Visited a parts distributor that runs its own warehouses. They want a low driverless load carrier with a flat, fixed deck for their own totes and fixtures. No lift. Their own mechanics repair the fleet, and standing machines cost them money. We expect 300 a year, mid-priced.

What they need:
- It carries 80 kg on the move and 120 kg standing, with the load's centre up to 150 mm ahead of or behind the middle.
- 1.5 m/s, and 4 hours on a charge at a mean draw of 120 W. Their chargers are 24 V.
- At most 900 long, 550 wide and 300 mm high over everything. It must turn on the spot in a 950 mm aisle.
- 46 kg, as two people lift it into a van.
- Ramps of 1 in 12, held there without power, and door sills of 6 mm. 40 mm clear under the body.
- From full speed on the level it stops within 1 m, even if the power fails. It also stops when the nose touches something.
- It sees obstacles over at least 220 degrees, with nothing standing on the deck.
- One person can push a dead machine away, loaded.
- IP22, indoors, on concrete.

It must fit their docks. These have two sprung contacts, 10 mm wide, on the centre line at 82 and 118 mm above the floor, standing 30 mm out of the dock. The machine may arrive 40 mm off to either side. Bare contacts must be dead away from the dock.

Their equipment on the deck needs 24, 19 and 12 V, Ethernet and RS-232.

We are a sheet-metal and machining shop. There is no money for press tools at this number, and we have no machine that brushes the edges of large sheets.

---

**What the load and the ramp ask**

I expect about 46 kg of machine, so 126 kg rolls. On 1 in 12 that pulls back with 126 × 9.81 × 0.083 = 103 N. With two driven wheels of 170 mm this is 4.4 N m each. At 1.5 m/s the wheels turn at 169 rpm. Turning on the spot means one driven wheel a side, level with the middle of the body, and castors at the corners.

**Keeping the drive wheels on the floor**

Six wheels on a rigid frame lose grip in the first hollow. Each drive wheel therefore shares a balance beam with a rear castor. The wheel is 200 mm ahead of the pivot and the castor's swivel 83 mm behind it. The body stands on the two front castors and the two pivots.

The place of the pivots is the main compromise. At 100 mm behind the middle, the tyres would take 65 % of what the pivots carry. But 80 kg placed 150 mm aft would then tip the body with 39 N m against about 34 N m from its own weight. I put the pivots 200 mm back, so every permitted load lies between the supports.

That leaves the tyres 29 %, so a coil spring presses each beam's nose down with about 51 N. With 80 kg in the middle, each pivot takes about 300 N. The tyre gets 300 × 83/283 + 51 × 319/283 + 40 N of its own parts = 185 N. With the load 150 mm forward it is about 150 N.

Rubber stops end the swing at about 3.2 degrees, or 11 mm at the wheel. Both beams turn in bronze bushes on the 20 mm ends of one 25.4 mm shaft welded into the chassis, which keeps the wheels in line.

**Motors inside the wheels**

An inline geared motor with a brake is some 150 mm long. Inboard of a 45 mm wheel and a 32 mm beam, it would end about 45 mm from the centre line even at the full 550 mm width, inside a battery 130 mm wide. I use direct-drive outrunner motors in the wheels instead, rated 8.5 N m with 18 N m peak. 8.5 N m at 169 rpm is 150 W. The ramp uses just over half the rated torque. The peak is 212 N at the tread, about as much as the tyre's own load, so the tyre slips first.

The drum runs on a 6004 and a 6003 bearing, one each side of the tyre's middle plane. The C45 axle is clamped in the beam 53 mm inboard. A standing tyre load of 275 N bends it with 15 N m, about 30 N/mm² on the flatted, hollow shank.

A spring-applied brake of 8 N m sits inboard of each wheel, against the 4.4 N m that the ramp asks. Two twist-lock handles on the rear wall release the brakes by cable, so a dead machine can be pushed with both hands. Their contacts open the stop chain, so it cannot drive with a brake released. Let go on a ramp it would run away, so a bar that frees the brakes only while squeezed must replace the handles and keep their contacts.

**A slot for the scanner**

A scanner on the deck takes the customer's space, and one in a pocket in the front face sees less than 180 degrees. I cut a slot 60 mm high round the nose and hang the scanner upside down in it, with its cables above. The slot's back wall is a vee swept 30 degrees. The slot's ends lie 172 mm behind the scanner and 230 mm to the side, so the view is 180 + 2 × 36.8 = 254 degrees.

**A frame inside the shell**

The slot leaves the brow above it hanging free, so the shell cannot carry the deck at the nose. A welded chassis does: a 3 mm base, two rails and three portals of 19 mm square tube. Two channel beams lie on the portals under the deck and also hold up the brow over the slot. If each beam takes half of 120 kg in the middle of its longest span, 281 mm, the moment is 590 × 281/4 = 41 N m and the stress 41 N/mm².

The deck is 3.4 mm aluminium and weighs 2.8 kg, where steel would weigh 8.1. Between the beams it spans 160 mm. A quarter of the 120 kg on one foot in the middle, 294 N, bends a strip as wide as the span by 0.7 mm, at 38 N/mm².

The castors are 68 mm high and the body clears the floor by 45 mm, so they stand in openings in the base. Steel boxes over the wheels and aluminium covers over the beams' tails shut the running gear off from the electrics. The rear wall is recessed at the deck's edge for buttons, gauge and antennas. The sides have shallower recesses.

**Making 300 a year**

Chassis and shell are mild steel sheet, laser-cut and bent or rolled, and sawn tube, welded and powder-coated. The deck is cut from aluminium 5052 sheet and coated too. Balance beams, drums and hub covers are machined from aluminium 6061. The one mould is for the tyre, which is cured onto its drum.

Edges that a hand meets get a 0.3 mm chamfer. The router cuts it on flat sheets and a grinder on the rolled ones. The grinding may take an hour and a half a machine, a figure still to be tested.

**Power, docking and stopping**

The pack is lithium iron phosphate, 24 V and 20 Ah. Two brass strips, 113 mm long, meet the dock's contacts. They lie 10.5 mm behind the bumper's front, so the 30 mm contacts reach them before the bumper touches the dock. Ideal diodes keep the strips dead away from it.

One stop button is on the rear wall and one on the left side near the nose, as nobody ahead of the machine can reach the rear one. On the nose itself its head, 28 mm proud, would leave the dock's contacts only 3.5 mm of travel. Both buttons and the bumper's relay lie in series and feed the contactor, the drive's enable and both brakes. Two converters give 19 and 12 V.

Motor and encoder leads leave through the hollow axles. They pass rubber-lined slots into slack loops beside the battery, which take up the swing.

**Building and repairing it**

The beams go onto the pivot shaft first, then springs, castors and hubs, and the covers over them. Electrics and battery follow from above. The wired shell is lowered over all this and screwed on from below. Deck beams, scanner and deck come last.

For repair the deck comes off with ten screws, and the deck beams come off before the battery strap. A hub drops out downward after four screws. Its leads and release cable end under the deck, so that must come off too.

**Check against the brief**

- Size: met. 770 × 500 × 260 mm over bumper and stop buttons, 783 long with the release handles out. The swept circle is 844 mm.
- Mass: missed. I estimate 46.1 kg against 46, to be weighed; with a steel deck it would be 51.4. The brakes are part of the price. A larger pack alone will add about 1.1 kg. The chassis must shed all this and what the other open changes add, and where has to be worked out.
- 80 kg moving: the support is met over the whole 150 mm range. Starting at peak torque with the load aft is to be tested.
- 120 kg standing: met on an even floor, where the worst castor carries about 500 N of its 589 N. On an uneven one a single front castor can get about 800 N. Stronger castors, or a front pair that shares its load, must be worked out before release.
- 1.5 m/s: met by the motors' rating.
- 4 hours: missed once the pack ages. 480 Wh / 120 W is exactly 4.0 with a new one, which is to be tested. The pack must have 20/0.8 = 25 Ah to do it when worn to 80 %. Built like the present one and kept between the portals, it would be 163 mm high instead of 130. Its plug and the bend of its lead would then reach up to 267 mm, and the deck's underside lies at 257. A denser pack or another way out for the lead has to be worked out.
- Ramp: motor and brake torque met, grip to be tested.
- 6 mm sills: to be tested. I expect it to need a run-up, because the castors are small and the tyres carry a modest share. Any castors that fit under the body would still need one, so the controller must first back a machine away from a sill at which it has halted.
- Stopping: the brakes alone give 188 N, so 0.75 m plus their reaction time. With the load forward this needs a friction of 0.63 on the tyres' standing load, and full rated pull 0.67. Braking and pulling shift that load, so this is to be tested.
- Touch stop: partly missed. The bumper feels only what meets it 46 to 54 mm above the floor. The rest is left to the scanner, which sees at one height only. More safety edges must cover the nose above and below the slot, but leave the dock's contacts a free way to the strips. Their sections and leads have to be worked out, with the dock's outline from the buyer.
- View: met, 254 degrees. Clearance: met, 45 mm.
- Pushing by hand: missed, as the machine can run away on a ramp. How one squeezed bar can pull both cables and leave the rear panel's sockets free has to be worked out. The force to push is to be tested.
- IP22: covers and boxes leave no gap over 12 mm. Dripping water is to be tested.
- Dock: met, 51 mm to either side. Dead contacts are to be tested. Whether the buyer's 24 V chargers give the charging voltage of a lithium iron phosphate pack has to be asked.
- Outlets and ports: met in kind, with sockets for 24, 19 and 12 V, an RJ45 and a D-sub 9 on the rear panel. The outlets are fused at 3 A, and the buyer must still say what current the equipment draws.
- Price: not costed. Parts and hours must be priced before release.

Other weak spots: there is no bumper at the rear, and the machine backs out of the dock and away from sills blind. The controller must therefore hold reversing to 0.3 m/s, from which the brakes need 30 mm plus their reaction time. The tail still needs a safety edge. It must stand out past the stop button and the bar for the brakes, so it has to be worked out together with that bar. The scanner is an ordinary ranging type, not a certified safety device. A certified one must replace it and open the stop chain; it costs more and needs more room, so the slot has to be laid out anew around it. A worn tyre means a new or re-covered drum, and a tool with which the buyer's mechanics can change it against the magnets' pull has to be worked out.

The model below doesn't yet have the squeezed bar, the larger pack, front castors fit for uneven floors, the further safety edges at nose and tail, the certified scanner or the lighter chassis, and all of them hold up its release.

design.py (build123d, millimetres) builds the pieces and their assembly, and ends with product, the parts list, where each made piece names the folder of its shop programs. Its other words: bodies: what moves as one, the first standing still; joins: how the copies of a body hold; joints: a tree, each at 0 in the pose drawn; stops: copies that meet at the end of a range; couples: gears, screws, belts and cables; rolls: how it runs on the floor; springs: their two ends; cables: drawn only; order: each copy with the way it comes from, and how far; show: about six seconds of the product at work; along: threaded on before the wire is fixed; carries: the load of its use; yearly: how many are made in a year; spec: the ratings, loads, sizes and flows of such a product; drives: what moves each axis; tools: tool points with their payload. Part 1 of 4:

FILE: design.py
"""Low-profile differential-drive load carrier, 80 kg. The nose points to -y and the left side to +x."""

import math

from build123d import *


# Stock
THIN, SHEET, ALLOY, PLATE, HEAVY = 1.21, 1.52, 1.9, 3.04, 4.76
DECK_T, RIM_T = 3.42, 2.66
TUBE, TUBE_WALL, TUBE_R = 19.05, 1.5, 2
BOARD_T, BOARD_R = 1.6, 2
CLEAR = {2.5: 2.9, 3: 3.4, 4: 4.5, 5: 5.5, 6: 6.6}  # ISO 273 medium
EDGE = 0.3  # chamfer on cut edges that a hand meets
BOND = 0.06  # play of a glued seat
CLINCH_HOLE = {4: 5.4, 6: 8.7}
STANDOFF_HOLE, STANDOFF_L = 4.2, 10
RIVET_NUT_D, RIVET_NUT_L = 7, 12

# Body
LENGTH, WIDTH, HEIGHT, CLEARANCE, CORNER = 730, 460, 260, 45, 80
IN_X, IN_Y = WIDTH / 2 - SHEET, LENGTH / 2 - SHEET
DECK_Z = HEIGHT - DECK_T
RIM_Z = DECK_Z - RIM_T
SEAM, BROW_SEAM = 0.2, -164  # root gap of the butt weld in the rear wall and place of those of the brow
DECK_HOLE, SINK = 5, {4: 8.96, 6: 13.44}  # for ISO 10642
DECK_SCREWS = [(s * x, y) for x, y in ((150, -354), (219, -240), (192, 0), (219, 240), (101, 312)) for s in (1, -1)]
RIM_W, RIM_BAY_W, RIM_BAY_LEFT = 24, 130, 9

# Notches along the deck's edge: half length at the bottom, depth, height of the bottom
SIDE_NOTCH = (128, 27, 230)
REAR_NOTCH = (121, 44, 210)
FACET_LAP = 0.7  # the facets reach behind wall and rim

# Scanner slot
SLOT_Z0, SLOT_Z1, SLOT_END, VEE_FRONT, VEE_ANGLE = 158, 218, -154, -269, 30
VEE_LAND = 3
VEE_SLOPE = math.tan(math.radians(VEE_ANGLE))
VEE_HALF = IN_X - (SLOT_END - VEE_FRONT) / VEE_SLOPE
CLIP_SCREW_X, CLIP_SCREW_Z = 185, 165
BROW_Z = SLOT_Z1 + SHEET

# Scanner
SCANNER_Y, SCANNER_Z, SCANNER_TIP, SCANNER_ROOT = -326, 174, 41, 46
SCANNER_BASE, SCANNER_BASE_H, SCANNER_PITCH, SCANNER_HOLE = 50, 27, 30, 48
SCANNER_TOP = BROW_Z + 1 + SCANNER_BASE_H
BRACKET_SPAN, BRACKET_W, BRACKET_FOOT = 62, 46, 24
BRACKET_STUDS = [(x, y) for x in (-47, 47) for y in (-13, 13)]

# Light bars: centre along the side, length, height
LIGHT_Z = 212
LIGHT_WINDOWS = [(0, 129, 10)] + [(s * y, l, h) for y, l, h in ((78, 15, 8), (94, 4.5, 7), (104, 5, 4)) for s in (1, -1)]
SLIT_Y, SLIT_L, SLIT_W, SLIT_DROP = 90, 21, 1.2, 6.3
LENS_L, LENS_W, LENS_T, TROUGH_L, TROUGH_W, TROUGH_R, TROUGH_DEPTH = 240, 22, 9, 218, 13, 4.5, 5.5
LENS_SCREWS = [(-114.5, 0), (114.5, 0)]

# Charging contacts
CHARGE_Z, CHARGE_W, CHARGE_H, CHARGE_PROUD = 100, 125, 62, 1
CHARGE_SCREWS = [(x, y) for x in (-67.5, 67.5) for y in (-23, 23)]
STRIP_L, STRIP_W, STRIP_R, STRIP_PITCH, STRIP_PROUD, STRIP_EDGE = 113, 21, 2.5, 35, 0.5, 0.4
STRIP_T, STRIP_SCREW_X, STRIP_TAP, STRIP_DRILL = 9, 40, 5.5, 6.8
FLANGE_W, FLANGE_H, FLANGE_T, CHARGE_PLAY = 146, 70, 9, 0.4
BLOCK_T = FLANGE_T + SHEET + CHARGE_PROUD
POCKET_Z = BLOCK_T + STRIP_PROUD - STRIP_T
TERMINAL_T = 0.8
POST_D, POST_HOLE = 7, 7.2  # brass spacers take the contact screws' force past the plastic

# Bumper
BUMPER_Z, BUMPER_H, BUMPER_OUT, BUMPER_END = 46, 8, 12, -279
BUMPER_LEAD_X, BUMPER_LEAD_HOLE = 140, 4.5

# Casters
CASTER_X, CASTER_Y, CASTER_D, CASTER_W = 122, 283, 50, 20
CASTER_H, CASTER_TRAIL, CASTER_PLATE, CASTER_PLATE_T, CASTER_PITCH, CASTER_OPENING = 68, 20, 60, 2.5, 46, 94
REAR_CASTER_X, REAR_CASTER_OPENING = 126, 106  # the rear pair rides on the swing arms
FRONT_CASTERS, REAR_CASTERS = ([(s * x, y) for s in (1, -1)] for x, y in ((CASTER_X, -CASTER_Y), (REAR_CASTER_X, CASTER_Y)))
CASTERS = FRONT_CASTERS + REAR_CASTERS
CASTER_BOLTS = [(x, y) for x in (-CASTER_PITCH / 2, CASTER_PITCH / 2) for y in (-CASTER_PITCH / 2, CASTER_PITCH / 2)]

# Welded chassis
BRIDGE_L, BRIDGE_W = 350, 110
BRIDGE_TOP = CASTER_H + PLATE
BASE_TOP = BRIDGE_TOP - TUBE
BASE_Z = BASE_TOP - PLATE
BASE_PLAY = 1.5
WHEEL_OPENING = (144, 213, 178)  # from x, to x, length
HUB_NOTCH = (93, 86)  # from x, length: the hub motor and its brake come out downward through it
BASE_VENTS = (8, 14, 70, 6, 170)  # count, pitch, length, width, y
RAIL_X, RAIL_L = 80, 2 * CASTER_Y - BRIDGE_W
RAIL_IN, RAIL_OUT = RAIL_X - TUBE / 2, RAIL_X + TUBE / 2
PORTALS = (-200, 81, 262)
CROSS_L, CROSS_Z = 222, BROW_Z - TUBE / 2
UPRIGHT_L = BROW_Z - TUBE - BRIDGE_TOP
UPRIGHT_Z = BRIDGE_TOP + UPRIGHT_L / 2
BEAM_X, BEAM_W, BEAM_FROM, BEAM_TO = 100, 40, -334, 292
BEAM_STUDS = (-320, -245)
HANGER_YS = (-95, -20)
LUG_L, LUG_W, LUG_HOLE, LUG_CLEAR = 30, 19, 11, 5.5
SIDE_LUG_Y, END_LUG_X = 130, 100

# Wheel boxes and arm covers shut the running gear off from the electrics, with no gap over 12 (IP2X)
BOX_L, BOX_TOP, BOX_FOOT, BOX_OUT = 184, 190, 60, IN_X - 3
BOX_WINDOW, LEAD_WINDOW = (176, 109), (14, 63, 136)  # the arm's: to x, to z; the leads', which starts behind the rail: width, from z, to z
TRIM_T, TRIM_LIP, TRIM_GRIP, TRIM_FROM = 1, 0.5, 0.1, BRIDGE_TOP + 0.5  # rubber lining of the cable slots
HOOD_IN, HOOD_OUT, HOOD_FOOT, HOOD_TOP, HOOD_SKIRT, HOOD_END = 92, 181, 200, 115, 72, 339  # to the middle of the sheet
HOOD_FROM, HOOD_NOTCH, HOOD_SLOT, HOOD_SLOT_Y = BOX_L / 2 + THIN + 0.5, (32, 101), (28, 10), 260  # the notch for the pivot shaft: width, to z
HOOD_SCREWS = [(192, 125), (192, 300)]

# Drive wheels
WHEEL_D, WHEEL_W, TRACK, DRUM_D = 170, 45, 365, 146
TYRE_CROWN, TYRE_EDGE = 1, 3
DISH_D, DISH_DEPTH, DISH_R = 126, 4, 3.048
RIB_ZS, RIB_W, RIB_H = (-8, 8), 5, 1.5  # the tyre is cured into two grooves in the drum
AXLE_Z = WHEEL_D / 2

# Hub motor, measured outward from the wheel's middle plane
DRUM_BOSS_D, DRUM_BOSS_Z = 52, 28
COVER_D, COVER_T, COVER_BOSS_D, COVER_BOSS_Z, COVER_PCD, COVER_SCREWS = 141, 5, 52, -37, 132.5, 6
COVER_Z = COVER_T - WHEEL_W / 2
COVER_TAP, COVER_DRILL = 9, 11.5
MAGNET_OD, MAGNET_ID, MAGNET_L, MAGNETS = 124, 112, 22, 30
STATOR_OD, STATOR_ID, STACK, STATOR_TEETH, END_TURNS = 111, 56, 20, 27, 4
YOKE_R = STATOR_ID / 2 + 7
MOTOR_Z, ROOM_D, ROOM_Z, RELIEF_D, RELIEF_Z = -1.75, 116, 14, 28, 25.5
INNER_BEARING, OUTER_BEARING = (20, 42, 12, 27), (17, 35, 10, 22.8)  # 6004 and 6003: bore, outside, width, inner ring
SEAT_GRIP, END_FLOAT = 0.02, 0.2  # the turning outer rings are pressed in (N7) with retaining compound, the standing inner rings slide on
SEAL_D, SEAL_W, SEAL_GRIP, SEAL_Z, SEAL_SHOULDER_D = 30, 4, 0.2, -32, 28
CABLE_BUSH_BORE, CABLE_BUSH_L, CABLE_BUSH_FLANGE = 9.6, 8, 14
AXLE_D, AXLE_PLAY, AXLE_FLATS, AXLE_BORE, AXLE_END, FLATS_Z = 20, 0.02, 16, 11, -80.5, -48.5
SHANK_D, RAMP_FROM, RAMP_TO = 18.5, -44, -41.5  # the seal's lip passes clear over the flats and rides up a 17 degree ramp
COLLAR_D, COLLAR_Z, SEAT_D, CARRIER_GRIP = 26, 0.5, 22, 0.04
LEAD_SLOT_W, LEAD_SLOT_L, LEAD_SLOT_Z, BORE_Z, BORE_LEAD = 6.5, 16, -8.5, -1.5, 0.8
KEY, KEY_L, KEY_Z, KEY_SEAT, KEY_SEAT_W, KEY_WAY = 6, 10, 7, 3.5, 5.98, 2.8  # DIN 6885 A 6 x 6, seat P9
CARRIER_LIP_D, CARRIER_Z, CARRIER_ROOM, PHASE_NOTCH_W, PHASE_NOTCH_DEPTH, PHASE_Z = 60, 12, 50, 9, 5, -4
RING_ID, RING_OD, RING_T, RING_PILOT = 44, 50, 2, 0.8
LINER_T, LINER_FROM, LINER_TO = 0.4, 6.5, 14
HEAD_SCREWS = [(-18, -9), (-18, 9)]
HEAD_EAR = 3

# Spring-applied brakes, 8 N m each; 126 kg on a ramp of 1 in 12 asks 4.4. The disc slides on a square on the hub cover
BRAKE_D, BRAKE_L, BRAKE_BORE, BRAKE_PCD, BRAKE_TAP, BRAKE_LEAD_R = 80, 19, 30, 62, 8, 26
DISC_D, DISC_T, DISC_GAP, SQUARE, SQUARE_R, SQUARE_PLAY = 66, 3.6, 0.2, 38, 8, 0.15
DISC_Z = (SEAL_Z + COVER_BOSS_Z - DISC_T) / 2
BRAKE_SCREWS = [(BRAKE_PCD / 2 * math.cos(a), BRAKE_PCD / 2 * math.sin(a)) for a in map(math.radians, (60, 180, 300))]
TORQUE_PLAY, TORQUE_NOTCH = 0.2, 8

# Hand release: a ramp ring on each brake lifts its armature. A Bowden cable pulls the ring's lever from a twist-lock handle on the rear wall
RELEASE_X, RELEASE_Z, RELEASE_STROKE = 140, 130, 15
LEVER_Z, LEVER_R, LEVER_W, LEVER_T, LEVER_BORE, LEVER_PLAY = RELEASE_X - TRACK / 2, 50, 8, 3, 74, 0.1
ANCHOR_SLANT, ANCHOR_FROM, ANCHOR = 25, 31, (9, 16, 10)  # the sheath's anchors, one for a left and one for a right brake
SHEATH_D, SHEATH_BEND, WIRE_D = 5, 45, 1.5
BARREL_L, STEM_D, STEM_L, GRIP, GRIP_OUT = 50, 6, 40, (44, 12, 10), 16

# Pendulum suspension: each swing arm is a balance beam with the drive wheel ahead of its pivot and a caster behind it, and a spring presses its nose down.
# The body stands on the front casters and the pivots; these lie so far back that 80 kg tip it only from 264 behind the middle, over the rear casters.
ARM_W, PIVOT_Y, PIVOT_Z = 31.75, 200, AXLE_Z
ARM_X = TRACK / 2 + FLATS_Z - HEAVY - ARM_W / 2
CASTER_SEAT_L, CASTER_SEAT_T, SEAT_SCREW_YS = 63.5, 9.525, (-13, 13)
ARM_UNDER, ARM_BACK, ARM_BOSS_R, ARM_BLEND, LEAD_IN = CASTER_H + CASTER_SEAT_T - PIVOT_Z, 20, 18, 12, 0.5
ARM_TOP = [(y - PIVOT_Y, z) for y, z in ((-85, ARM_BACK), (30, ARM_BACK), (80, 13), (230, 13), (255, 8), (306, 8))]  # from nose to tail, measured from the pivot
GROOVE_W, GROOVE_Z = SHANK_D + 0.1, AXLE_Z + AXLE_FLATS / 2 - PIVOT_Z
CAP_L, CAP_T, CAP_TAP, CAP_DRILL = 54, 12.7, 14, 17
CAP_SCREWS = [(x, y) for x in (-8.5, 8.5) for y in (-18.5, 18.5)]
BUSH_ID, BUSH_OD, BUSH_L, BUSH_FLANGE, BUSH_FLANGE_T = 20, 24, 14, 30, 2
SHAFT_D, JOURNAL_D, ARM_FLOAT, SHAFT_SCREW, SHAFT_TAP, SHAFT_DRILL = 25.4, BUSH_ID - 0.05, 0.3, 10, 21, 26  # one shaft for both arms keeps the wheels in line
SHAFT_SHOULDER, SHAFT_END = (ARM_X + s * (ARM_W / 2 + BUSH_FLANGE_T + ARM_FLOAT / 2) for s in (-1, 1))
PIVOT_WASHER = (30, 10.5, 2.5)  # ISO 7093
CHEEK_L, CHEEK_H, CHEEK_R, CHEEK_PLAY = 52, 56, 10, 0.2
BUFFER_D, BUFFER_TAP, BUFFER_Y, DROOP_H, BUMP_H = 25, 6, -68, 10, 15  # under and over the arm's nose: 11 of travel each way at the wheel, 13 against the casters' plane
SHELF_W, SHELF_L, SHELF_R, SHELF_Z, SHELF_ACCESS = 46, 41, 12, 136, 11.5  # the bump stop hangs under a shelf in the wheel box's corner
SPRING_Y, SPRING_D, SPRING_WIRE, SPRING_COILS, SPRING_FREE = -36, 24, 2.2, 11, 104  # 2.1 N a mm: 50 N as it stands, 23 to 78 N from stop to stop
GUIDE_D, GUIDE_L, GUIDE_FLANGE, GUIDE_T, GUIDE_SCREW, GUIDE_TAP, GUIDE_DRILL = 19, 27, 25, 2, 5, 14, 17
SPRING_Z = PIVOT_Z + ARM_BACK + GUIDE_T
SPRING_L = BOX_TOP - THIN - GUIDE_T - SPRING_Z

# Battery
BATTERY_W, BATTERY_L, BATTERY_H, BATTERY_Y, BATTERY_PLAY, BATTERY_WALL = 130, 220, 130, -40, 1, 16
BATTERY_Z = BASE_TOP + SHEET
STRAP_W, STRAP_FOOT, STRAP_GAP, PAD_L, PAD_T = 30, 88, 5.5, 110, 8
STRAP_H = BATTERY_Z + BATTERY_H + STRAP_GAP - BRIDGE_TOP

# Electrics
TRAY_W, TRAY_L, TRAY_Y, TRAY_LIP, SPACER_L = 410, 131, 184, 14, 60
TRAY_Z = BRIDGE_TOP + SPACER_L
TRAY_TOP = TRAY_Z + ALLOY
SPACER_YS = (148, 220)
BOARD_W, BOARD_L, BOARD_X = 108, 120, 146
BOARD_Z = TRAY_Z + STANDOFF_L
BOARD_HOLES = [(x, y) for x in (-49, 49) for y in (-53, 0, 53)]
COMPUTER, COMPUTER_HOLES = (110, 106, 52), [(x, y) for x in (-62, 62) for y in (-38, 38)]
DRIVE, DRIVE_HOLES, DRIVE_Y = (140, 31, 97), [(x, y) for x in (RAIL_X, -RAIL_X) for y in (-8, 8)], -170.5
CONVERTER, CONVERTER_HOLES, CONVERTER_XY = (74, 74, 32), [(-43, 0), (43, 0)], (162, 40)
CONTACTOR, CONTACTOR_HOLES, CONTACTOR_XY = (54, 44, 56), [(-33, 0), (33, 0)], (-146, -156.5)
RECEIVER, RECEIVER_HOLES, RECEIVER_XY = (47, 26, 15), [(-29, 0), (29, 0)], (38, 298)
EAR_T = 2

# Rear panel as seen from behind
PANEL_W, PANEL_H, PANEL_Z, PANEL_DEPTH, PANEL_LIP = 170, 96, 132, 28, 20
PANEL_Y = LENGTH / 2 - PANEL_DEPTH
PANEL_SCREWS = [(x, y) for x in (-65, 65) for y in (-61, 61)]
NET_AT, BREAKER_AT, SOCKET_AT, SERIAL_AT = (-60, 22), (10, -22), (62, -22), (-50, -22)
OUTLETS_AT = [(62, 22), (37, 22), (12, 22)]
SERIAL_PITCH, SERIAL_CUT, SERIAL_HOLE, JACK_SCREW = 25, (19, 11), 3.1, 2.84  # D-sub 9 with 4-40 UNC jack screws
PANEL_HOLE = {12: 12.3, 19: 19.3, 22: 22.3}  # IEC 60947-5-1 for the 22
BUTTON_X, ANTENNA_X = 45, 95

# On the rear wall: the stop button, whose head stands 28 proud and free all round, and the vents
STOP_X, STOP_Z = 120, 175
NOSE_STOP_Y, NOSE_STOP_Z = -230, 120  # the second stop button, on the left side: on the nose its head would keep the dock off
REAR_VENTS, REAR_VENT = [(100 + 8 * k, STOP_Z) for k in range(6)], (36, 4)  # as seen from behind

VH_PITCH, VH_PIN_HOLE = 3.96, 1.7  # JST VH
MG_PITCH, MG_PIN_HOLE, MG_PEGS = 5.7, 1.8, {"MG2": (3.5, -5.6), "MG4": (5.3, -5.6)}  # Molex Mega-Fit

# Plugs: nose width, nose thickness, nose length, grip width, grip thickness, grip length, header height
PLUGS = {
    **{f"PH{ways}": (2 * ways + 0.7, 3.3, 4.8, 2 * ways + 1.9, 4.5, 4, 6) for ways in range(2, 11)},  # JST PH
    **{f"XA{ways}": (2.5 * ways + 0.9, 4.4, 6, 2.5 * ways + 2.5, 6.4, 4, 7.6) for ways in range(2, 6)},  # JST XA, latched
    **{f"VH{ways}": (VH_PITCH * ways - 1.6, 6, 7, VH_PITCH * ways, 8.5, 6, 9.4) for ways in (2, 3, 4, 6)},  # JST VH, latched
    **{f"MG{ways}": (MG_PITCH * ways / 2 + 0.4, 10.6, 11, MG_PITCH * ways / 2 + 2.6, 12.5, 10, 14.8) for ways in (2, 4)},  # Molex Mega-Fit, latched
    "Main": (13.6, 6.2, 8, 15.6, 8.2, 14, 14),  # XT60
    "Motor": (14, 6, 9.6, 16, 8, 10, 0),  # three phases and the thermistor
    "Net": (11.7, 6.8, 13, 13, 9, 16, 0),  # RJ45
}
PLUG_GRIP, HEADER_GAP, MAIN_PIN_PITCH, MAIN_PIN_HOLE = 0.04, 2.5, 7.2, 4.5


def column(x, kinds):
    """Headers end to end about the middle of a board: name -> (kind, x, y)."""
    steps = [PLUGS[kind][3] + HEADER_GAP for kind in kinds.values()]
    return {name: (kind, x, round(sum(steps[:k]) + (steps[k] - sum(steps)) / 2, 1)) for k, (name, kind) in enumerate(kinds.items())}


# On each board every circuit has a plug of its own series and number of ways; only left and right of a pair, and the two main leads, are alike
CONTROL_HEADERS = {
    **column(-40, {"computer": "PH5", "drive": "PH7", "battery": "PH4", "supply": "PH10", "right light": "PH6", "receiver": "PH3", "serial": "PH8"}),
    **column(40, {"scanner": "PH2", "left light": "PH6", "right brake": "XA3", "left brake": "XA3", "contactor": "XA5", "bumper": "XA2", "stop": "XA4", "buttons": "PH9"}),
}
POWER_EDGE, POWER_PITCH = -26, 16
POWER_HEADERS = {name: (kind, round(POWER_EDGE - PLUGS[kind][3] / 2, 1), (k - 3) * POWER_PITCH) for k, (name, kind) in enumerate(
    {"dock": "MG2", "12 V": "VH3", "19 V": "VH4", "computer": "VH2", "outlets": "VH6", "control": "PH10", "socket": "MG4"}.items())}
MAIN_HEADERS = {"drive": ("Main", 32, -38), "battery": ("Main", 32, 38)}

UP, DOWN, LEFT, RIGHT, FRONT, REAR = (0, 0, 1), (0, 0, -1), (1, 0, 0), (-1, 0, 0), (0, -1, 0), (0, 1, 0)
ON = (Align.CENTER, Align.CENTER, Align.MIN)
UNDER = (Align.CENTER, Align.CENTER, Align.MAX)
SIDES = (1, -1)


def place(x, y, z, way=UP, along=None):
    """A place whose own z points the given way."""
    return Plane((x, y, z), x_dir=along or (REAR if way[0] else LEFT), z_dir=way).location


def folded(points, thickness, radius):
    """The section of a bent strip whose middle line runs through the points."""
    points = [Vector(p) for p in points]
    ways = [(b - a).normalized() for a, b in zip(points, points[1:])]
    left, right, rounds = [], [], []
    for k, point in enumerate(points):
        before, after = ways[max(k - 1, 0)], ways[min(k, len(ways) - 1)]
        mitre = Vector(-before.Y - after.Y, before.X + after.X) * (thickness / 2 / (1 + before.dot(after)))
        left.append(point + mitre)
        right.append(point - mitre)
        if 0 < k < len(ways):
            inner, outer = (left[-1], right[-1]) if before.cross(after).Z > 0 else (right[-1], left[-1])
            rounds += [(inner, radius), (outer, radius + thickness)]
    with BuildSketch() as section:
        Polygon(*right, *left[::-1], align=None)
        for corner, size in rounds:
            fillet(section.vertices().sort_by_distance(corner)[0], size)
    return section.sketch


def channel(width, height, thickness, radius):
    """A U of these outside sizes, standing on its back; a negative height hangs it legs down."""
    x, back = (width - thickness) / 2, math.copysign(thickness / 2, height)
    return folded([(-x, height), (-x, back), (x, back), (x, height)], thickness, radius)


def top_hat(span, height, reach, thickness):
    """A hat section of these inside sizes whose feet lie on y = 0 and end at +-reach."""
    x, low, high = (span + thickness) / 2, thickness / 2, height + thickness / 2
    return folded([(-reach, low), (-x, low), (-x, high), (x, high), (x, low), (reach, low)], thickness, thickness)


def turned(points):
    """The half section of a turned piece, from (diameter, z) corners."""
    with BuildSketch(Plane.XZ) as section:
        Polygon(*[(d / 2, z) for d, z in points], align=None)
    return section.sketch


def tap_hole(d, pitch, thread, drilled, core=None):
    """What a drill and a tap take from a blind hole that opens at z = 0."""
    core = core or d - pitch
    with BuildPart() as hole:
        revolve(turned([(0, 0), (d, 0), (d, -thread), (core, -thread), (core, -drilled), (0, -drilled - 0.3 * core)]), Axis.Z)
    return hole.part


# ---------------------------------------------------------------- deck and shell

def plan(inset=0.0):
    with BuildSketch() as outline:
        RectangleRounded(WIDTH - 2 * inset, LENGTH - 2 * inset, CORNER - inset)
    return outline.sketch


def notches(grow=0.0):
    """The three bites out of the deck's edge, with ends at 45 degrees."""
    with BuildSketch() as bites:
        for (half, depth, _), edge, turn in ((SIDE_NOTCH, WIDTH / 2, 90), (SIDE_NOTCH, WIDTH / 2, -90), (REAR_NOTCH, LENGTH / 2, 0)):
            root, run = half + grow * math.tan(math.pi / 8), depth + grow + 1
            Polygon((-root, edge - depth - grow), (root, edge - depth - grow), (root + run, edge + 1), (-root - run, edge + 1), align=None, rotation=turn)
    return bites.sketch


def deck_blank():
    with BuildPart() as deck:
        with BuildSketch():
            add(plan())
            add(notches(), mode=Mode.SUBTRACT)
        extrude(amount=DECK_T)
        with Locations(*[(x, y, DECK_T) for x, y in DECK_SCREWS]):
            CounterSinkHole(DECK_HOLE / 2, SINK[4] / 2, counter_sink_angle=90)
    return deck.part


def make_deck():
    with BuildPart() as deck:
        add(deck_blank())
        chamfer(deck.faces().sort_by(Axis.Z)[-1].outer_wire().edges(), EDGE)
    return deck.part


def make_top_rim():
    with BuildSketch() as opening:
        add(plan(SHEET + RIM_W))
        add(notches(RIM_W), mode=Mode.SUBTRACT)
        with Locations((0, RIM_BAY_LEFT - IN_Y)):
            Rectangle(RIM_BAY_W, RIM_W, align=(Align.CENTER, Align.MIN))
    with BuildPart() as rim:
        with BuildSketch():
            add(plan(SHEET))
            add(notches(), mode=Mode.SUBTRACT)
            add(opening.sketch, mode=Mode.SUBTRACT)
        extrude(amount=RIM_T)
        with Locations(*DECK_SCREWS):
            Hole(CLINCH_HOLE[4] / 2)
    return rim.part


def notch_corners(notch):
    half, depth, bottom = notch
    top = half + depth - SHEET
    return [(-top, HEIGHT), (-top, RIM_Z), (-half, bottom), (half, bottom), (top, RIM_Z), (top, HEIGHT)]


def notch_window(notch):
    with BuildSketch() as window:
        Polygon(*notch_corners(notch), align=None)
    return window.sketch


def light_windows():
    with BuildSketch() as windows:
        for y, length, height in LIGHT_WINDOWS:
            with Locations((y, LIGHT_Z)):
                RectangleRounded(length, height, 0.8)
        with Locations(*[(s * SLIT_Y, LIGHT_Z - SLIT_DROP) for s in SIDES]):
            Rectangle(SLIT_L, SLIT_W)
    return windows.sketch


def rear_windows():
    """The rear panel's opening and the vents, as seen from behind."""
    with BuildSketch() as windows:
        with Locations((0, PANEL_Z)):
            RectangleRounded(PANEL_W, PANEL_H, 4)
        with Locations(*REAR_VENTS):
            SlotOverall(*REAR_VENT, rotation=90)
    return windows.sketch


def on_skin(edges):
    """Those of the edges that lie in the body's outer face."""
    skin = plan().wire()
    return [edge for edge in edges if skin.distance_to((*tuple(edge @ 0.5)[:2], 0)) < 0.01]


# The outer faces of the side walls and the rear wall, each with y upward
LEFT_SKIN, RIGHT_SKIN, REAR_SKIN = (Plane(Vector(out) * size / 2, x_dir=Vector(UP).cross(Vector(out)), z_dir=out) for out, size in ((LEFT, WIDTH), (RIGHT, WIDTH), (REAR, LENGTH)))


def brow_blank():
    with BuildPart() as band:
        with BuildSketch():
            add(plan())
            add(plan(SHEET), mode=Mode.SUBTRACT)
            with Locations((0, BROW_SEAM)):
                Rectangle(2 * WIDTH, LENGTH, align=(Align.CENTER, Align.MIN), mode=Mode.SUBTRACT)
        extrude(amount=DECK_Z - SLOT_Z1)
    return band.part


def make_brow_band():
    with BuildPart() as band:
        add(brow_blank())
        chamfer(on_skin(band.faces().filter_by(Axis.Z).edges()), EDGE)
    return band.part


def shell_blank():
    with BuildPart() as wall:
        with BuildSketch(Plane.XY.offset(CLEARANCE)):
            add(plan())
            add(plan(SHEET), mode=Mode.SUBTRACT)
            with Locations((0, IN_Y)):
                Rectangle(SEAM, 10, mode=Mode.SUBTRACT)
        extrude(amount=DECK_Z - CLEARANCE)
        for end, height in ((SLOT_END, SLOT_Z1 - SLOT_Z0), (BROW_SEAM, HEIGHT)):
            with Locations((0, end, SLOT_Z0)):
                Box(2 * WIDTH, LENGTH, height, align=(Align.CENTER, Align.MAX, Align.MIN), mode=Mode.SUBTRACT)
        with BuildSketch(Plane.YZ):
            add(notch_window(SIDE_NOTCH))
            add(light_windows())
        extrude(amount=WIDTH, both=True, mode=Mode.SUBTRACT)
        with BuildSketch(LEFT_SKIN):
            with Locations((NOSE_STOP_Y, NOSE_STOP_Z)):
                Circle(PANEL_HOLE[22] / 2)
        extrude(amount=-CORNER, mode=Mode.SUBTRACT)
        with BuildSketch(Plane.XZ):
            with Locations((0, CHARGE_Z)):
                RectangleRounded(CHARGE_W + 2 * CHARGE_PLAY, CHARGE_H + 2 * CHARGE_PLAY, 1)
                with Locations(*CHARGE_SCREWS):
                    Circle(CLEAR[2.5] / 2)
            with Locations((BUMPER_LEAD_X, BUMPER_Z + BUMPER_H / 2)):
                Circle(BUMPER_LEAD_HOLE / 2)
        extrude(amount=LENGTH, mode=Mode.SUBTRACT)
        with BuildSketch(REAR_SKIN):
            add(notch_window(REAR_NOTCH))
            add(rear_windows())
            with Locations((0, PANEL_Z)):
                with Locations(*PANEL_SCREWS):
                    Circle(CLEAR[4] / 2)
            with Locations((-STOP_X, STOP_Z)):
                Circle(PANEL_HOLE[22] / 2)
            with Locations(*[(s * RELEASE_X, RELEASE_Z) for s in SIDES]):
                Circle(PANEL_HOLE[12] / 2)
        extrude(amount=-CORNER, mode=Mode.SUBTRACT)
    return wall.part


def make_shell_wall():
    """Its edges are broken along both rims, round the scanner slot, and at the notches and windows."""
    with BuildPart() as wall:
        add(shell_blank())
        chamfer([edge for edge in wall.faces().sort_by(Axis.Z)[0].edges() if edge.length > 2 * SHEET], EDGE)
        chamfer(on_skin(wall.edges().filter_by_position(Axis.Z, SLOT_Z0 - EDGE, SLOT_Z1 + EDGE).filter_by_position(Axis.Y, -LENGTH, SLOT_END + EDGE)), EDGE)
        chamfer(on_skin(wall.edges().group_by(Axis.Z)[-1]), EDGE)
        for skin, notch, windows in ((LEFT_SKIN, SIDE_NOTCH, light_windows()), (RIGHT_SKIN, SIDE_NOTCH, light_windows()), (REAR_SKIN, REAR_NOTCH, rear_windows())):
            with BuildSketch(skin.offset(-EDGE)):
                add(notch_window(notch))
                add(windows)
            extrude(amount=2 * EDGE, taper=-45, mode=Mode.SUBTRACT)
    return wall.part


def facet_sizes(notch):
    """Depth behind the wall, rise, slope length, and the angle by which the end facets fold out."""
    depth, rise = notch[1] - SHEET + FACET_LAP, RIM_Z - notch[2] + FACET_LAP
    slope = math.hypot(depth, rise)
    return depth, rise, slope, math.atan2(rise, slope)


def facet_place(notch, wall, out):
    """The foot of a notch's slope: x runs along the wall, y up the slope, z out of it."""
    depth, rise, _, _ = facet_sizes(notch)
    out = Vector(out)
    return Plane(out * wall + Vector(0, 0, RIM_Z - rise), x_dir=Vector(UP).cross(out), z_dir=out * rise + Vector(UP) * depth).location


def facets(notch, short=0.0):
    """A sloping strip with a triangular facet folded out at each end; short keeps the tips off a rounded corner."""
    half = notch[0]
    depth, rise, slope, fold = facet_sizes(notch)
    reach, tip = (depth - short) / math.cos(fold), slope - depth * (depth - short) / slope
    ease, root = 0.2, SHEET * math.tan(fold / 2)
    knee = (half + SHEET / 2 * math.tan(fold / 2), -SHEET / 2)
    end = (knee[0] + reach * math.cos(fold), knee[1] + reach * math.sin(fold))
    with BuildPart() as strip:
        extrude(Plane.XZ.offset(-ease) * folded([(-end[0], end[1]), (-knee[0], knee[1]), knee, end], SHEET, SHEET), amount=slope - 2 * ease, dir=REAR)
        for s in SIDES:
            with BuildSketch(Plane((s * half, 0, 0), x_dir=(s * math.cos(fold), 0, math.sin(fold)), z_dir=(-math.sin(fold), 0, s * math.cos(fold)))):
                Polygon((root, -1), (reach + 1, -1), (reach + 1, slope + 1), (root, slope + 1), (root, slope - ease - 0.1), (reach - 1.5, tip + 0.4),
                        (reach - 1.5, tip * (1 - 1.5 / reach) + ease), (root, ease + 0.4), align=None)
            extrude(amount=2 * SHEET, both=True, mode=Mode.SUBTRACT)
    return strip.part


def make_side_facets():
    return facets(SIDE_NOTCH)


FACET_MIDDLE = facet_sizes(REAR_NOTCH)[2] / 2


def make_rear_facets():
    with BuildPart() as slope:
        add(facets(REAR_NOTCH, short=1))
        for size, xs in ((22, (0,)), (19, (-BUTTON_X, BUTTON_X)), (12, (-ANTENNA_X, ANTENNA_X))):
            with Locations(*[(x, FACET_MIDDLE) for x in xs]):
                Hole(PANEL_HOLE[size] / 2)
    return slope.part


def vee_line(behind, reach=IN_X):
    """The slot's back wall in plan, so far behind its face."""
    angle = math.radians(VEE_ANGLE)
    knee = (VEE_HALF - behind * math.tan(angle / 2), VEE_FRONT + behind)
    end = (reach - behind * math.sin(angle), SLOT_END + (reach - IN_X) * VEE_SLOPE + behind * math.cos(angle))
    return [(-end[0], end[1]), (-knee[0], knee[1]), knee, end]


VEE_OUT = (math.sin(math.radians(VEE_ANGLE)), -math.cos(math.radians(VEE_ANGLE)), 0)
CLIP_SCREW = place(CLIP_SCREW_X, SLOT_END - (IN_X - CLIP_SCREW_X) * VEE_SLOPE, CLIP_SCREW_Z, VEE_OUT, (VEE_OUT[1], -VEE_OUT[0], 0))


def make_slot_wall():
    with BuildPart() as wall:
        extrude(folded(vee_line(SHEET / 2), SHEET, SHEET), amount=SLOT_Z1 - SLOT_Z0, dir=UP)
        with Locations(Pos(0, 0, -SLOT_Z0) * CLIP_SCREW):
            Hole(CLEAR[2.5] / 2, 2 * SHEET)
    return wall.part


def slot_plan():
    with BuildSketch() as outline:
        Polygon((-WIDTH, -LENGTH), (WIDTH, -LENGTH), *vee_line(SHEET + VEE_LAND, WIDTH)[::-1], align=None)
        add(plan(SHEET), mode=Mode.INTERSECT)
    return outline.sketch


def make_slot_floor():
    with BuildPart() as floor:
        extrude(slot_plan(), amount=SHEET, dir=UP)
    return floor.part


BROW_STUDS = [(x, SCANNER_Y + y) for x, y in BRACKET_STUDS] + [(s * BEAM_X, y) for s in SIDES for y in BEAM_STUDS]


def make_brow_floor():
    with BuildPart() as floor:
        extrude(slot_plan(), amount=SHEET, dir=UP)
        with Locations((0, SCANNER_Y)):
            Hole(SCANNER_HOLE / 2)
        with Locations(*BROW_STUDS):
            Hole(4 / 2)
    return floor.part


def make_shell_lug():
    with BuildPart() as lug:
        with BuildSketch() as outline:
            Rectangle(LUG_W, LUG_L, align=(Align.MIN, Align.CENTER))
            fillet(outline.vertices().group_by(Axis.X)[-1], 6)
        extrude(amount=PLATE)
        with Locations((LUG_HOLE, 0)):
            Hole(CLINCH_HOLE[4] / 2)
    return lug.part


LUGS = [place(s * IN_X, t * SIDE_LUG_Y, BASE_TOP, UP, (-s, 0, 0)) for s in SIDES for t in SIDES]
LUGS += [place(s * END_LUG_X, t * IN_Y, BASE_TOP, UP, (0, -t, 0)) for s in SIDES for t in SIDES]
LUG_SCREWS = [tuple((lug * Pos(LUG_HOLE, 0, 0)).position)[:2] for lug in LUGS]


def pan(width, length, height, lip=0, thickness=SHEET):
    """A sheet pan of these inside sizes whose floor's top face is z = 0, with lips along its width."""
    x, y, low, high = (width + thickness) / 2, (length + thickness) / 2, -thickness / 2, height - thickness / 2
    section = [(-y, low), (y, low)]
    section = [(-y - lip, high), (-y, high), *section, (y, high), (y + lip, high)] if lip else [(-y, height), *section, (y, height)]
    with BuildPart() as tray:
        extrude(Plane.YZ * folded(section, thickness, thickness), amount=width / 2 - 1.5 * thickness, both=True)
        extrude(Plane.XZ * folded([(-x, height), (-x, low), (x, low), (x, height)], thickness, thickness), amount=length / 2 - 1.5 * thickness, both=True)
    return tray.part


PANEL_LIP_Z = PANEL_DEPTH - SHEET


def make_rear_panel():
    with BuildPart() as panel:
        add(pan(PANEL_W, PANEL_H, PANEL_LIP_Z, PANEL_LIP))
        with BuildSketch():
            with Locations(NET_AT, SOCKET_AT):
                Circle(PANEL_HOLE[22] / 2)
            with Locations(BREAKER_AT, *OUTLETS_AT):
                Circle(PANEL_HOLE[12] / 2)
            with Locations(SERIAL_AT):
                RectangleRounded(*SERIAL_CUT, 2)
                with GridLocations(SERIAL_PITCH, 0, 2, 1):
                    Circle(SERIAL_HOLE / 2)
            with Locations(*PANEL_SCREWS):
                Circle(CLINCH_HOLE[4] / 2)
        extrude(amount=PANEL_DEPTH, both=True, mode=Mode.SUBTRACT)
    return panel.part


def make_charging_block():
    with BuildPart() as block:
        with BuildSketch():
            RectangleRounded(FLANGE_W, FLANGE_H, 3)
        extrude(amount=FLANGE_T)
        with BuildSketch(Plane.XY.offset(FLANGE_T)):
            RectangleRounded(CHARGE_W, CHARGE_H, 1)
        extrude(amount=BLOCK_T - FLANGE_T)
        with BuildSketch(Plane.XY.offset(POCKET_Z)):
            with GridLocations(0, STRIP_PITCH, 1, 2):
                RectangleRounded(STRIP_L + CHARGE_PLAY, STRIP_W + CHARGE_PLAY, STRIP_R + CHARGE_PLAY / 2)
        extrude(amount=BLOCK_T, mode=Mode.SUBTRACT)
        with GridLocations(2 * STRIP_SCREW_X, STRIP_PITCH, 2, 2):
            Hole(POST_HOLE / 2)
        with Locations(*CHARGE_SCREWS):
            Hole(2.5 / 2)
    return block.part


def make_charging_strip():
    with BuildPart() as strip:
        with BuildSketch():
            RectangleRounded(STRIP_L, STRIP_W, STRIP_R)
        extrude(amount=STRIP_T)
        chamfer(strip.faces().sort_by(Axis.Z)[-1].edges(), STRIP_EDGE)
        with Locations(*[place(s * STRIP_SCREW_X, 0, 0, DOWN) for s in SIDES]):
            add(tap_hole(4, 0.7, STRIP_TAP, STRIP_DRILL), mode=Mode.SUBTRACT)
    return strip.part


def make_light_lens():
    with BuildPart() as lens:
        with BuildSketch():
            RectangleRounded(LENS_L, LENS_W, 2)
        extrude(amount=LENS_T)
        with BuildSketch(Plane.XY.offset(LENS_T)):
            RectangleRounded(TROUGH_L, TROUGH_W, TROUGH_R)
        extrude(amount=-TROUGH_DEPTH, mode=Mode.SUBTRACT)
        with Locations(*LENS_SCREWS):
            Hole(3 / 2)
    return lens.part


def bare_board(width, length, holes):
    with BuildPart() as board:
        with BuildSketch():
            RectangleRounded(width, length, BOARD_R)
            with Locations(*holes):
                Circle(3.2 / 2, mode=Mode.SUBTRACT)
        extrude(amount=BOARD_T)
    return board.part


def make_light_board():
    return bare_board(LENS_L, LENS_W, LENS_SCREWS)


def make_control_board():
    return bare_board(BOARD_W, BOARD_L, BOARD_HOLES)


def make_power_board():
    with BuildPart() as board:
        add(bare_board(BOARD_W, BOARD_L, BOARD_HOLES))
        with Locations(*[(x, y) for _, x, y in MAIN_HEADERS.values()]):
            with GridLocations(MAIN_PIN_PITCH, 0, 2, 1):
                Hole(MAIN_PIN_HOLE / 2)
        for kind, x, y in POWER_HEADERS.values():
            with Locations((x, y)):
                if kind.startswith("VH"):
                    with GridLocations(VH_PITCH, 0, int(kind[2:]), 1):
                        Hole(VH_PIN_HOLE / 2)
                if kind.startswith("MG"):
                    with GridLocations(MG_PITCH, MG_PITCH, int(kind[2:]) // 2, 2):
                        Hole(MG_PIN_HOLE / 2)
                    with Locations(MG_PEGS[kind]):
                        Hole(MG_PIN_HOLE / 2)
    return board.part


def make_bumper():
    """A safety edge: a hollow rubber profile whose rib closes two conductors when it is pressed."""
    nose, mid = 2.5, BUMPER_H / 2
    with BuildPart() as bumper:
        with BuildLine() as path:
            FilletPolyline((WIDTH / 2, BUMPER_END), (WIDTH / 2, -LENGTH / 2), (-WIDTH / 2, -LENGTH / 2), (-WIDTH / 2, BUMPER_END), radius=CORNER)
        with BuildSketch(Plane((WIDTH / 2, BUMPER_END, 0), x_dir=LEFT, z_dir=FRONT)) as section:
            with BuildLine():
                Polyline((BUMPER_OUT - nose, mid + nose), (0, BUMPER_H), (0, 0), (BUMPER_OUT - nose, mid - nose))
                ThreePointArc((BUMPER_OUT - nose, mid - nose), (BUMPER_OUT, mid), (BUMPER_OUT - nose, mid + nose))
            make_face()
        sweep(path=path.line)
        with BuildLine() as core:
            FilletPolyline((WIDTH / 2, BUMPER_END - 3), (WIDTH / 2, -LENGTH / 2), (-WIDTH / 2, -LENGTH / 2), (-WIDTH / 2, BUMPER_END - 3), radius=CORNER)
        with BuildSketch(Plane((WIDTH / 2, BUMPER_END - 3, 0), x_dir=LEFT, z_dir=FRONT)):
            Polygon(*[(x, mid + y) for x, y in ((2, -2.3), (9, -1.4), (9, -0.6), (3.5, -0.6), (3.5, 0.6), (9, 0.6), (9, 1.4), (2, 2.3))], align=None)
        sweep(path=core.line, mode=Mode.SUBTRACT)
    return bumper.part


SCANNER_SCREWS = [(x, y) for x in (-SCANNER_PITCH / 2, SCANNER_PITCH / 2) for y in (-SCANNER_PITCH / 2, SCANNER_PITCH / 2)]


def make_scanner():
    """It hangs upside down from its mounting face, z = 0."""
    tip = SCANNER_Z - SCANNER_TOP
    with BuildPart() as scanner:
        with BuildSketch():
            RectangleRounded(SCANNER_BASE, SCANNER_BASE, 6)
        extrude(amount=-SCANNER_BASE_H)
        revolve(turned([(0, tip), (SCANNER_TIP, tip), (SCANNER_TIP + 0.5, tip + 14), (SCANNER_ROOT, -SCANNER_BASE_H), (0, -SCANNER_BASE_H)]), Axis.Z)
        fillet(scanner.faces().sort_by(Axis.Z)[0].edges(), 1.5)
        with Locations(*SCANNER_SCREWS):
            Hole(3 / 2, 8)
    return scanner.part


def make_scanner_bracket():
    with BuildPart() as bracket:
        extrude(Plane.XZ * top_hat(BRACKET_SPAN, SCANNER_TOP - BROW_Z, BRACKET_SPAN / 2 + BRACKET_FOOT, ALLOY), amount=BRACKET_W / 2, both=True)
        with Locations(*BRACKET_STUDS):
            Hole(CLEAR[5] / 2)
        with Locations(*SCANNER_SCREWS):
            Hole(CLEAR[3] / 2)
    return bracket.part


# ---------------------------------------------------------------- chassis

def across(centre, holes):
    """The holes of a unit that stands turned a quarter round."""
    return [(centre[0] - y, centre[1] + x) for x, y in holes]


BASE_NUTS = across(CONTACTOR_XY, CONTACTOR_HOLES) + [(s * x, y) for s in SIDES for x, y in HOOD_SCREWS]
BUFFERS = [(s * ARM_X, BUFFER_Y) for s in SIDES]
BOX_STUDS = across(CONVERTER_XY, CONVERTER_HOLES)  # their heads lie flush in the roof, so that nothing stands out toward the tyre


def base_blank():
    near, far, length = WHEEL_OPENING
    inner, notch_l = HUB_NOTCH
    vents, pitch, vent_l, vent_w, vent_y = BASE_VENTS
    with BuildPart() as base:
        with BuildSketch():
            add(plan(SHEET + BASE_PLAY))
            with GridLocations(near + far, 0, 2, 1):
                RectangleRounded(far - near, length, 8, mode=Mode.SUBTRACT)
            with GridLocations(inner + TRACK / 2, 0, 2, 1):
                RectangleRounded(TRACK / 2 - inner, notch_l, 8, mode=Mode.SUBTRACT)
            with Locations(*FRONT_CASTERS):
                Circle(CASTER_OPENING / 2, mode=Mode.SUBTRACT)
            with Locations(*REAR_CASTERS):
                Circle(REAR_CASTER_OPENING / 2, mode=Mode.SUBTRACT)
            with Locations((0, vent_y)):
                with GridLocations(pitch, 0, vents, 1):
                    SlotOverall(vent_l, vent_w, rotation=90, mode=Mode.SUBTRACT)
            with Locations((BUMPER_LEAD_X, -IN_Y)):
                SlotOverall(34, 9, rotation=90, mode=Mode.SUBTRACT)
        extrude(amount=PLATE)
        with Locations(*BUFFERS):
            Hole(CLEAR[6] / 2)
        with Locations(*LUG_SCREWS):
            Hole(LUG_CLEAR / 2)
        with Locations(*BASE_NUTS):
            Hole(CLINCH_HOLE[4] / 2)
    return base.part


def base_edges(plate):
    """The underside's outline and openings, without the screw holes."""
    under = plate.faces().sort_by(Axis.Z)[0]
    return under.outer_wire(), [wire for wire in under.inner_wires() if wire.length > BASE_VENTS[2]]


def make_base_plate():
    with BuildPart() as base:
        add(base_blank())
        outline, openings = base_edges(base.part)
        chamfer([edge for wire in (outline, *openings) for edge in wire.edges()], EDGE)
    return base.part


BRIDGE_NUTS = [(s * CASTER_X + x, y) for s in SIDES for x, y in CASTER_BOLTS]


def make_front_bridge():
    """A pan that is welded rim down over the front casters' openings."""
    with BuildPart() as span:
        add(pan(BRIDGE_L - 2 * PLATE, BRIDGE_W - 2 * PLATE, TUBE - PLATE, thickness=PLATE))
        with Locations(*BRIDGE_NUTS):
            Hole(CLINCH_HOLE[6] / 2)
    return span.part


def make_rear_bridge():
    with BuildPart() as span:
        extrude(Plane.YZ * channel(BRIDGE_W, -TUBE, PLATE, PLATE), amount=RAIL_OUT, both=True)
        with Locations(*[(RECEIVER_XY[0] + x, RECEIVER_XY[1] - CASTER_Y + y) for x, y in RECEIVER_HOLES]):
            Hole(CLINCH_HOLE[4] / 2)
    return span.part


def make_left_wheel_box():
    """Roof, two ends and an inner wall that laps the rail; the shell closes its outer side."""
    wall, roof, start = RAIL_OUT + THIN / 2, BOX_TOP - THIN / 2, RAIL_OUT + 2.5 * THIN
    slot_w, slot_from, slot_to = LEAD_WINDOW
    with BuildPart() as box:
        with BuildSketch(Plane.YZ.offset(start)):
            with Locations((0, BOX_TOP)):
                add(channel(BOX_L + 2 * THIN, BASE_TOP - BOX_TOP, THIN, THIN))
        extrude(amount=BOX_OUT - start)
        extrude(Plane.XZ * folded([(wall, BOX_FOOT), (wall, roof), (BOX_OUT, roof)], THIN, THIN), amount=BOX_L / 2 - 1.5 * THIN, both=True)
        with Locations((0, BOX_L / 2 - 1, 0)):
            Box(BOX_WINDOW[0], 4 * THIN, BOX_WINDOW[1], align=Align.MIN, mode=Mode.SUBTRACT)
        with BuildSketch(Plane.YZ):
            with Locations((0, (slot_from + slot_to) / 2)):
                SlotOverall(slot_to - slot_from, slot_w, rotation=90)
        extrude(amount=start, mode=Mode.SUBTRACT)
        for d, holes in ((4, BOX_STUDS), (CLEAR[GUIDE_SCREW], [(ARM_X, SPRING_Y)]), (SHELF_ACCESS, [(ARM_X, BUFFER_Y)])):
            with Locations(*[(x, y, BOX_TOP) for x, y in holes]):
                Hole(d / 2, THIN)
    return box.part


def make_right_wheel_box():
    with BuildPart() as box:
        mirror(make_left_wheel_box(), about=Plane.YZ)
    return box.part


SHELF_X, SHELF_Y = RAIL_OUT + THIN, -BOX_L / 2
SHELF_HOLE = (ARM_X - SHELF_X, BUFFER_Y - SHELF_Y)


def make_bump_shelf():
    """Its origin lies in the wheel box's inner front corner; the right one is the left one turned over."""
    with BuildPart() as shelf:
        with BuildSketch() as outline:
            Rectangle(SHELF_W, SHELF_L, align=Align.MIN)
            fillet(outline.vertices().sort_by_distance((SHELF_W, SHELF_L))[0], SHELF_R)
        extrude(amount=PLATE / 2, both=True)
        with Locations(SHELF_HOLE):
            Hole(CLEAR[6] / 2)
    return shelf.part


def slot_lining(length, width, sheet):
    """A rubber channel round the edge of a slot, about the middle of the sheet."""
    with BuildPart() as lining:
        with BuildSketch():
            SlotOverall(length + 2 * TRIM_LIP, width + 2 * TRIM_LIP)
            SlotOverall(length - 2 * TRIM_T, width - 2 * TRIM_T, mode=Mode.SUBTRACT)
        extrude(amount=sheet / 2 + TRIM_T, both=True)
        with BuildSketch():
            Rectangle(2 * length, 2 * width)
            SlotOverall(length + 2 * TRIM_GRIP, width + 2 * TRIM_GRIP, mode=Mode.SUBTRACT)
        extrude(amount=sheet / 2, both=True, mode=Mode.SUBTRACT)
    return lining.part


WINDOW_L, WINDOW_Z = LEAD_WINDOW[2] - LEAD_WINDOW[1], (LEAD_WINDOW[1] + LEAD_WINDOW[2]) / 2


def make_window_trim():
    """It lines the leads' window from the rail up, round the top and down again."""
    with BuildPart() as trim:
        add(slot_lining(WINDOW_L, LEAD_WINDOW[0], THIN))
        split(bisect_by=Plane.YZ.offset(TRIM_FROM - WINDOW_Z))
    return trim.part

def make_left_arm_cover():
    """A hood over the swing arm's tail and its caster, from the wheel box to the rear."""
    foot, end, middle = BASE_TOP + ALLOY / 2, HOOD_END - 2 * ALLOY, (HOOD_IN + HOOD_OUT) / 2
    section = folded([(HOOD_IN, HOOD_SKIRT), (HOOD_IN, HOOD_TOP), (HOOD_OUT, HOOD_TOP), (HOOD_OUT, foot), (HOOD_FOOT, foot)], ALLOY, ALLOY)
    back = folded([(HOOD_FROM, HOOD_TOP), (HOOD_END, HOOD_TOP), (HOOD_END, foot)], ALLOY, ALLOY)
    with BuildPart() as hood:
        extrude(Plane.XZ.offset(-HOOD_FROM) * section, amount=end - HOOD_FROM, dir=REAR)
        extrude(Plane.YZ.offset(middle) * back, amount=middle - HOOD_IN - 2 * ALLOY, both=True)
        with Locations((0, PIVOT_Y, 0)):
            Box(middle, *HOOD_NOTCH, align=(Align.MIN, Align.CENTER, Align.MIN), mode=Mode.SUBTRACT)
        with BuildSketch(Plane.XY.offset(HOOD_TOP)):
            with Locations((RELEASE_X, HOOD_SLOT_Y)):
                SlotOverall(*HOOD_SLOT, rotation=90)
        extrude(amount=ALLOY, both=True, mode=Mode.SUBTRACT)
        with Locations(*[(x, y, BASE_TOP + ALLOY) for x, y in HOOD_SCREWS]):
            Hole(CLEAR[4] / 2, ALLOY)
    return hood.part


def make_right_arm_cover():
    with BuildPart() as hood:
        mirror(make_left_arm_cover(), about=Plane.YZ)
    return hood.part


def square_tube(length, nuts=()):
    """A tube along y with holes for rivet nuts in its upper wall."""
    with BuildPart() as tube:
        with BuildSketch(Plane.XZ):
            RectangleRounded(TUBE, TUBE, TUBE_R)
            RectangleRounded(TUBE - 2 * TUBE_WALL, TUBE - 2 * TUBE_WALL, TUBE_R - TUBE_WALL, mode=Mode.SUBTRACT)
        extrude(amount=length / 2, both=True)
        for y, d in nuts:
            with Locations((0, y, TUBE / 2)):
                Hole(d / 2, TUBE / 2)
    return tube.part


RAIL_HOLES = [(y, RIVET_NUT_D) for y in (*[DRIVE_Y + y for x, y in DRIVE_HOLES if x > 0], BATTERY_Y, *SPACER_YS)]
CROSS_HOLES = [(s * BEAM_X, RIVET_NUT_D) for s in SIDES]
UPRIGHT_HOLES = [(0, 4)]  # vents the closed tube in welding


def make_rail():
    return square_tube(RAIL_L, RAIL_HOLES)


def make_upright():
    return square_tube(UPRIGHT_L, UPRIGHT_HOLES)


def make_cross_member():
    return square_tube(CROSS_L, CROSS_HOLES)


def make_deck_beam():
    with BuildPart() as beam:
        extrude(Plane.XZ.offset(-BEAM_FROM) * channel(BEAM_W, DECK_Z - BROW_Z, SHEET, SHEET), amount=BEAM_TO - BEAM_FROM, dir=REAR)
        with Locations(*[(0, y) for y in PORTALS]):
            Hole(CLEAR[6] / 2)
        with Locations(*[(0, y) for y in BEAM_STUDS]):
            Hole(CLEAR[5] / 2)
        with Locations(*[(0, y) for y in HANGER_YS]):
            Hole(CLEAR[4] / 2)
    return beam.part


def make_battery_tray():
    return pan(BATTERY_W + 2 * BATTERY_PLAY, BATTERY_L + 2 * BATTERY_PLAY, BATTERY_WALL)


def make_battery_strap():
    with BuildPart() as strap:
        extrude(Plane.XZ * top_hat(BATTERY_W + 2 * BATTERY_PLAY, STRAP_H, STRAP_FOOT, SHEET), amount=STRAP_W / 2, both=True)
        with GridLocations(2 * RAIL_X, 0, 2, 1):
            Hole(CLEAR[5] / 2)
    return strap.part


def make_battery_pad():
    with BuildPart() as pad:
        Box(PAD_L, STRAP_W, PAD_T, align=UNDER)
    return pad.part


STANDOFFS = [(s * BOARD_X + x, y) for s in SIDES for x, y in BOARD_HOLES]
SPACERS = [(s * RAIL_X, y) for s in SIDES for y in SPACER_YS]


def make_electronics_tray():
    with BuildPart() as tray:
        extrude(Plane.YZ * channel(TRAY_L, -TRAY_LIP, ALLOY, ALLOY), amount=TRAY_W / 2, both=True)
        with Locations(*STANDOFFS):
            Hole(STANDOFF_HOLE / 2)
        with Locations(*COMPUTER_HOLES):
            Hole(CLINCH_HOLE[4] / 2)
        with Locations(*[(x, y - TRAY_Y) for x, y in SPACERS]):
            Hole(CLEAR[5] / 2)
    return tray.part


# ---------------------------------------------------------------- suspension

SHAFT_OUTLINE = [(JOURNAL_D - 1.6, SHAFT_END), (JOURNAL_D, SHAFT_END - 0.8), (JOURNAL_D, SHAFT_SHOULDER), (SHAFT_D, SHAFT_SHOULDER)]
SEAT_SCREWS = [(ARM_X - REAR_CASTER_X, y) for y in SEAT_SCREW_YS]


def make_pivot_shaft():
    with BuildPart() as shaft:
        revolve(turned([(0, SHAFT_END), *SHAFT_OUTLINE, *[(d, -z) for d, z in SHAFT_OUTLINE[::-1]], (0, -SHAFT_END)]), Axis.Z)
        with Locations(place(0, 0, SHAFT_END), place(0, 0, -SHAFT_END, DOWN)):
            add(tap_hole(SHAFT_SCREW, 1.5, SHAFT_TAP, SHAFT_DRILL), mode=Mode.SUBTRACT)
    return shaft.part


def make_pivot_cheek():
    with BuildPart() as cheek:
        with BuildSketch() as outline:
            Rectangle(CHEEK_L, CHEEK_H, align=(Align.CENTER, Align.MIN))
            fillet(outline.vertices().group_by(Axis.Y)[-1], CHEEK_R)
            with Locations((0, PIVOT_Z - BASE_TOP)):
                Circle((SHAFT_D + CHEEK_PLAY) / 2, mode=Mode.SUBTRACT)
        extrude(amount=PLATE)
    return cheek.part


def arm_outline():
    """The arm from the side: the pivot is the origin, and x runs to the tail."""
    nose, tail = ARM_TOP[0][0], ARM_TOP[-1][0]
    with BuildSketch() as side:
        Polygon((nose, ARM_UNDER), (tail, ARM_UNDER), *ARM_TOP[::-1], align=None)
        Circle(ARM_BOSS_R)
        fillet([v for v in side.vertices() if nose + 1 < v.X < tail - 1], ARM_BLEND)
        fillet([v for v in side.vertices() if not nose + 1 < v.X < tail - 1], 2)
    return side.sketch


def make_swing_arm():
    half = GROOVE_W / 2
    with BuildPart() as arm:
        extrude(Plane.YZ * arm_outline(), amount=ARM_W / 2, both=True)
        with Locations(place(0, 0, 0, LEFT)):
            Hole(BUSH_OD / 2)
        chamfer([e for e in arm.edges().filter_by(GeomType.CIRCLE) if abs(e.radius - BUSH_OD / 2) < 0.01 and abs(e.arc_center.Y) < 0.01], LEAD_IN)
        with BuildSketch(Plane.YZ):
            with Locations((-PIVOT_Y, 0)):
                flank = [(half + LEAD_IN, ARM_UNDER), (half, ARM_UNDER + LEAD_IN), (half, GROOVE_Z)]
                Polygon(*flank, *[(-y, z) for y, z in flank[::-1]], align=None)
        extrude(amount=ARM_W, both=True, mode=Mode.SUBTRACT)
        with Locations(*[place(x, y - PIVOT_Y, ARM_UNDER, DOWN) for x, y in CAP_SCREWS]):
            add(tap_hole(6, 1, CAP_TAP, CAP_DRILL), mode=Mode.SUBTRACT)
        with Locations(*[(0, CASTER_Y - PIVOT_Y + y) for y in SEAT_SCREW_YS]):
            Hole(6 / 2)
        with Locations((0, SPRING_Y - PIVOT_Y)):
            Hole(CLEAR[GUIDE_SCREW] / 2)
    return arm.part


GUIDE_OUTLINE = [(GUIDE_D - 2, GUIDE_L), (GUIDE_D, GUIDE_L - 3), (GUIDE_D, GUIDE_T), (GUIDE_FLANGE, GUIDE_T), (GUIDE_FLANGE, 0)]


def make_spring_guide():
    """One is screwed onto the arm and one under the wheel box's roof; z = 0 is the face that it stands on."""
    with BuildPart() as guide:
        revolve(turned([(0, GUIDE_L), *GUIDE_OUTLINE, (0, 0)]), Axis.Z)
        with Locations(place(0, 0, 0, DOWN)):
            add(tap_hole(GUIDE_SCREW, 0.8, GUIDE_TAP, GUIDE_DRILL), mode=Mode.SUBTRACT)
    return guide.part


def make_arm_spring():
    return sleeve(SPRING_D, SPRING_D - 2 * SPRING_WIRE, SPRING_L)


def make_caster_seat():
    """It lies under the swing arm's tail; z = 0 is the face that the caster bolts to."""
    with BuildPart() as seat:
        Box(CASTER_PLATE, CASTER_SEAT_L, CASTER_SEAT_T, align=UNDER)
        with Locations(*CASTER_BOLTS):
            Hole(6 / 2)
        with Locations(*SEAT_SCREWS):
            CounterSinkHole(CLEAR[6] / 2, SINK[6] / 2, counter_sink_angle=90)
    return seat.part


def make_axle_cap():
    with BuildPart() as cap:
        Box(ARM_W, CAP_L, CAP_T, align=ON)
        with Locations(*CAP_SCREWS):
            Hole(CLEAR[6] / 2)
    return cap.part


def hexagon(flats, low, high):
    """A length of hexagon bar with its corners turned off at 30 degrees at both ends."""
    corners = flats / math.cos(math.pi / 6)
    drop = (corners - flats) / 2 * math.tan(math.pi / 6)
    with BuildPart() as bar:
        with BuildSketch(Plane.XY.offset(low)):
            RegularPolygon(corners / 2, 6)
        extrude(amount=high - low)
        revolve(turned([(0, low), (flats, low), (corners + 0.01, low + drop), (corners + 0.01, high - drop), (flats, high), (0, high)]), Axis.Z, mode=Mode.INTERSECT)
    return bar.part


def sleeve(outside, bore, length):
    with BuildPart() as ring:
        with BuildSketch():
            Circle(outside / 2)
            Circle(bore / 2, mode=Mode.SUBTRACT)
        extrude(amount=length)
    return ring.part


def make_buffer(height):
    with BuildPart() as buffer:
        Cylinder(BUFFER_D / 2, height, align=ON)
        with Locations(place(0, 0, 0, DOWN)):
            Hole(6 / 2, BUFFER_TAP)
    return buffer.part
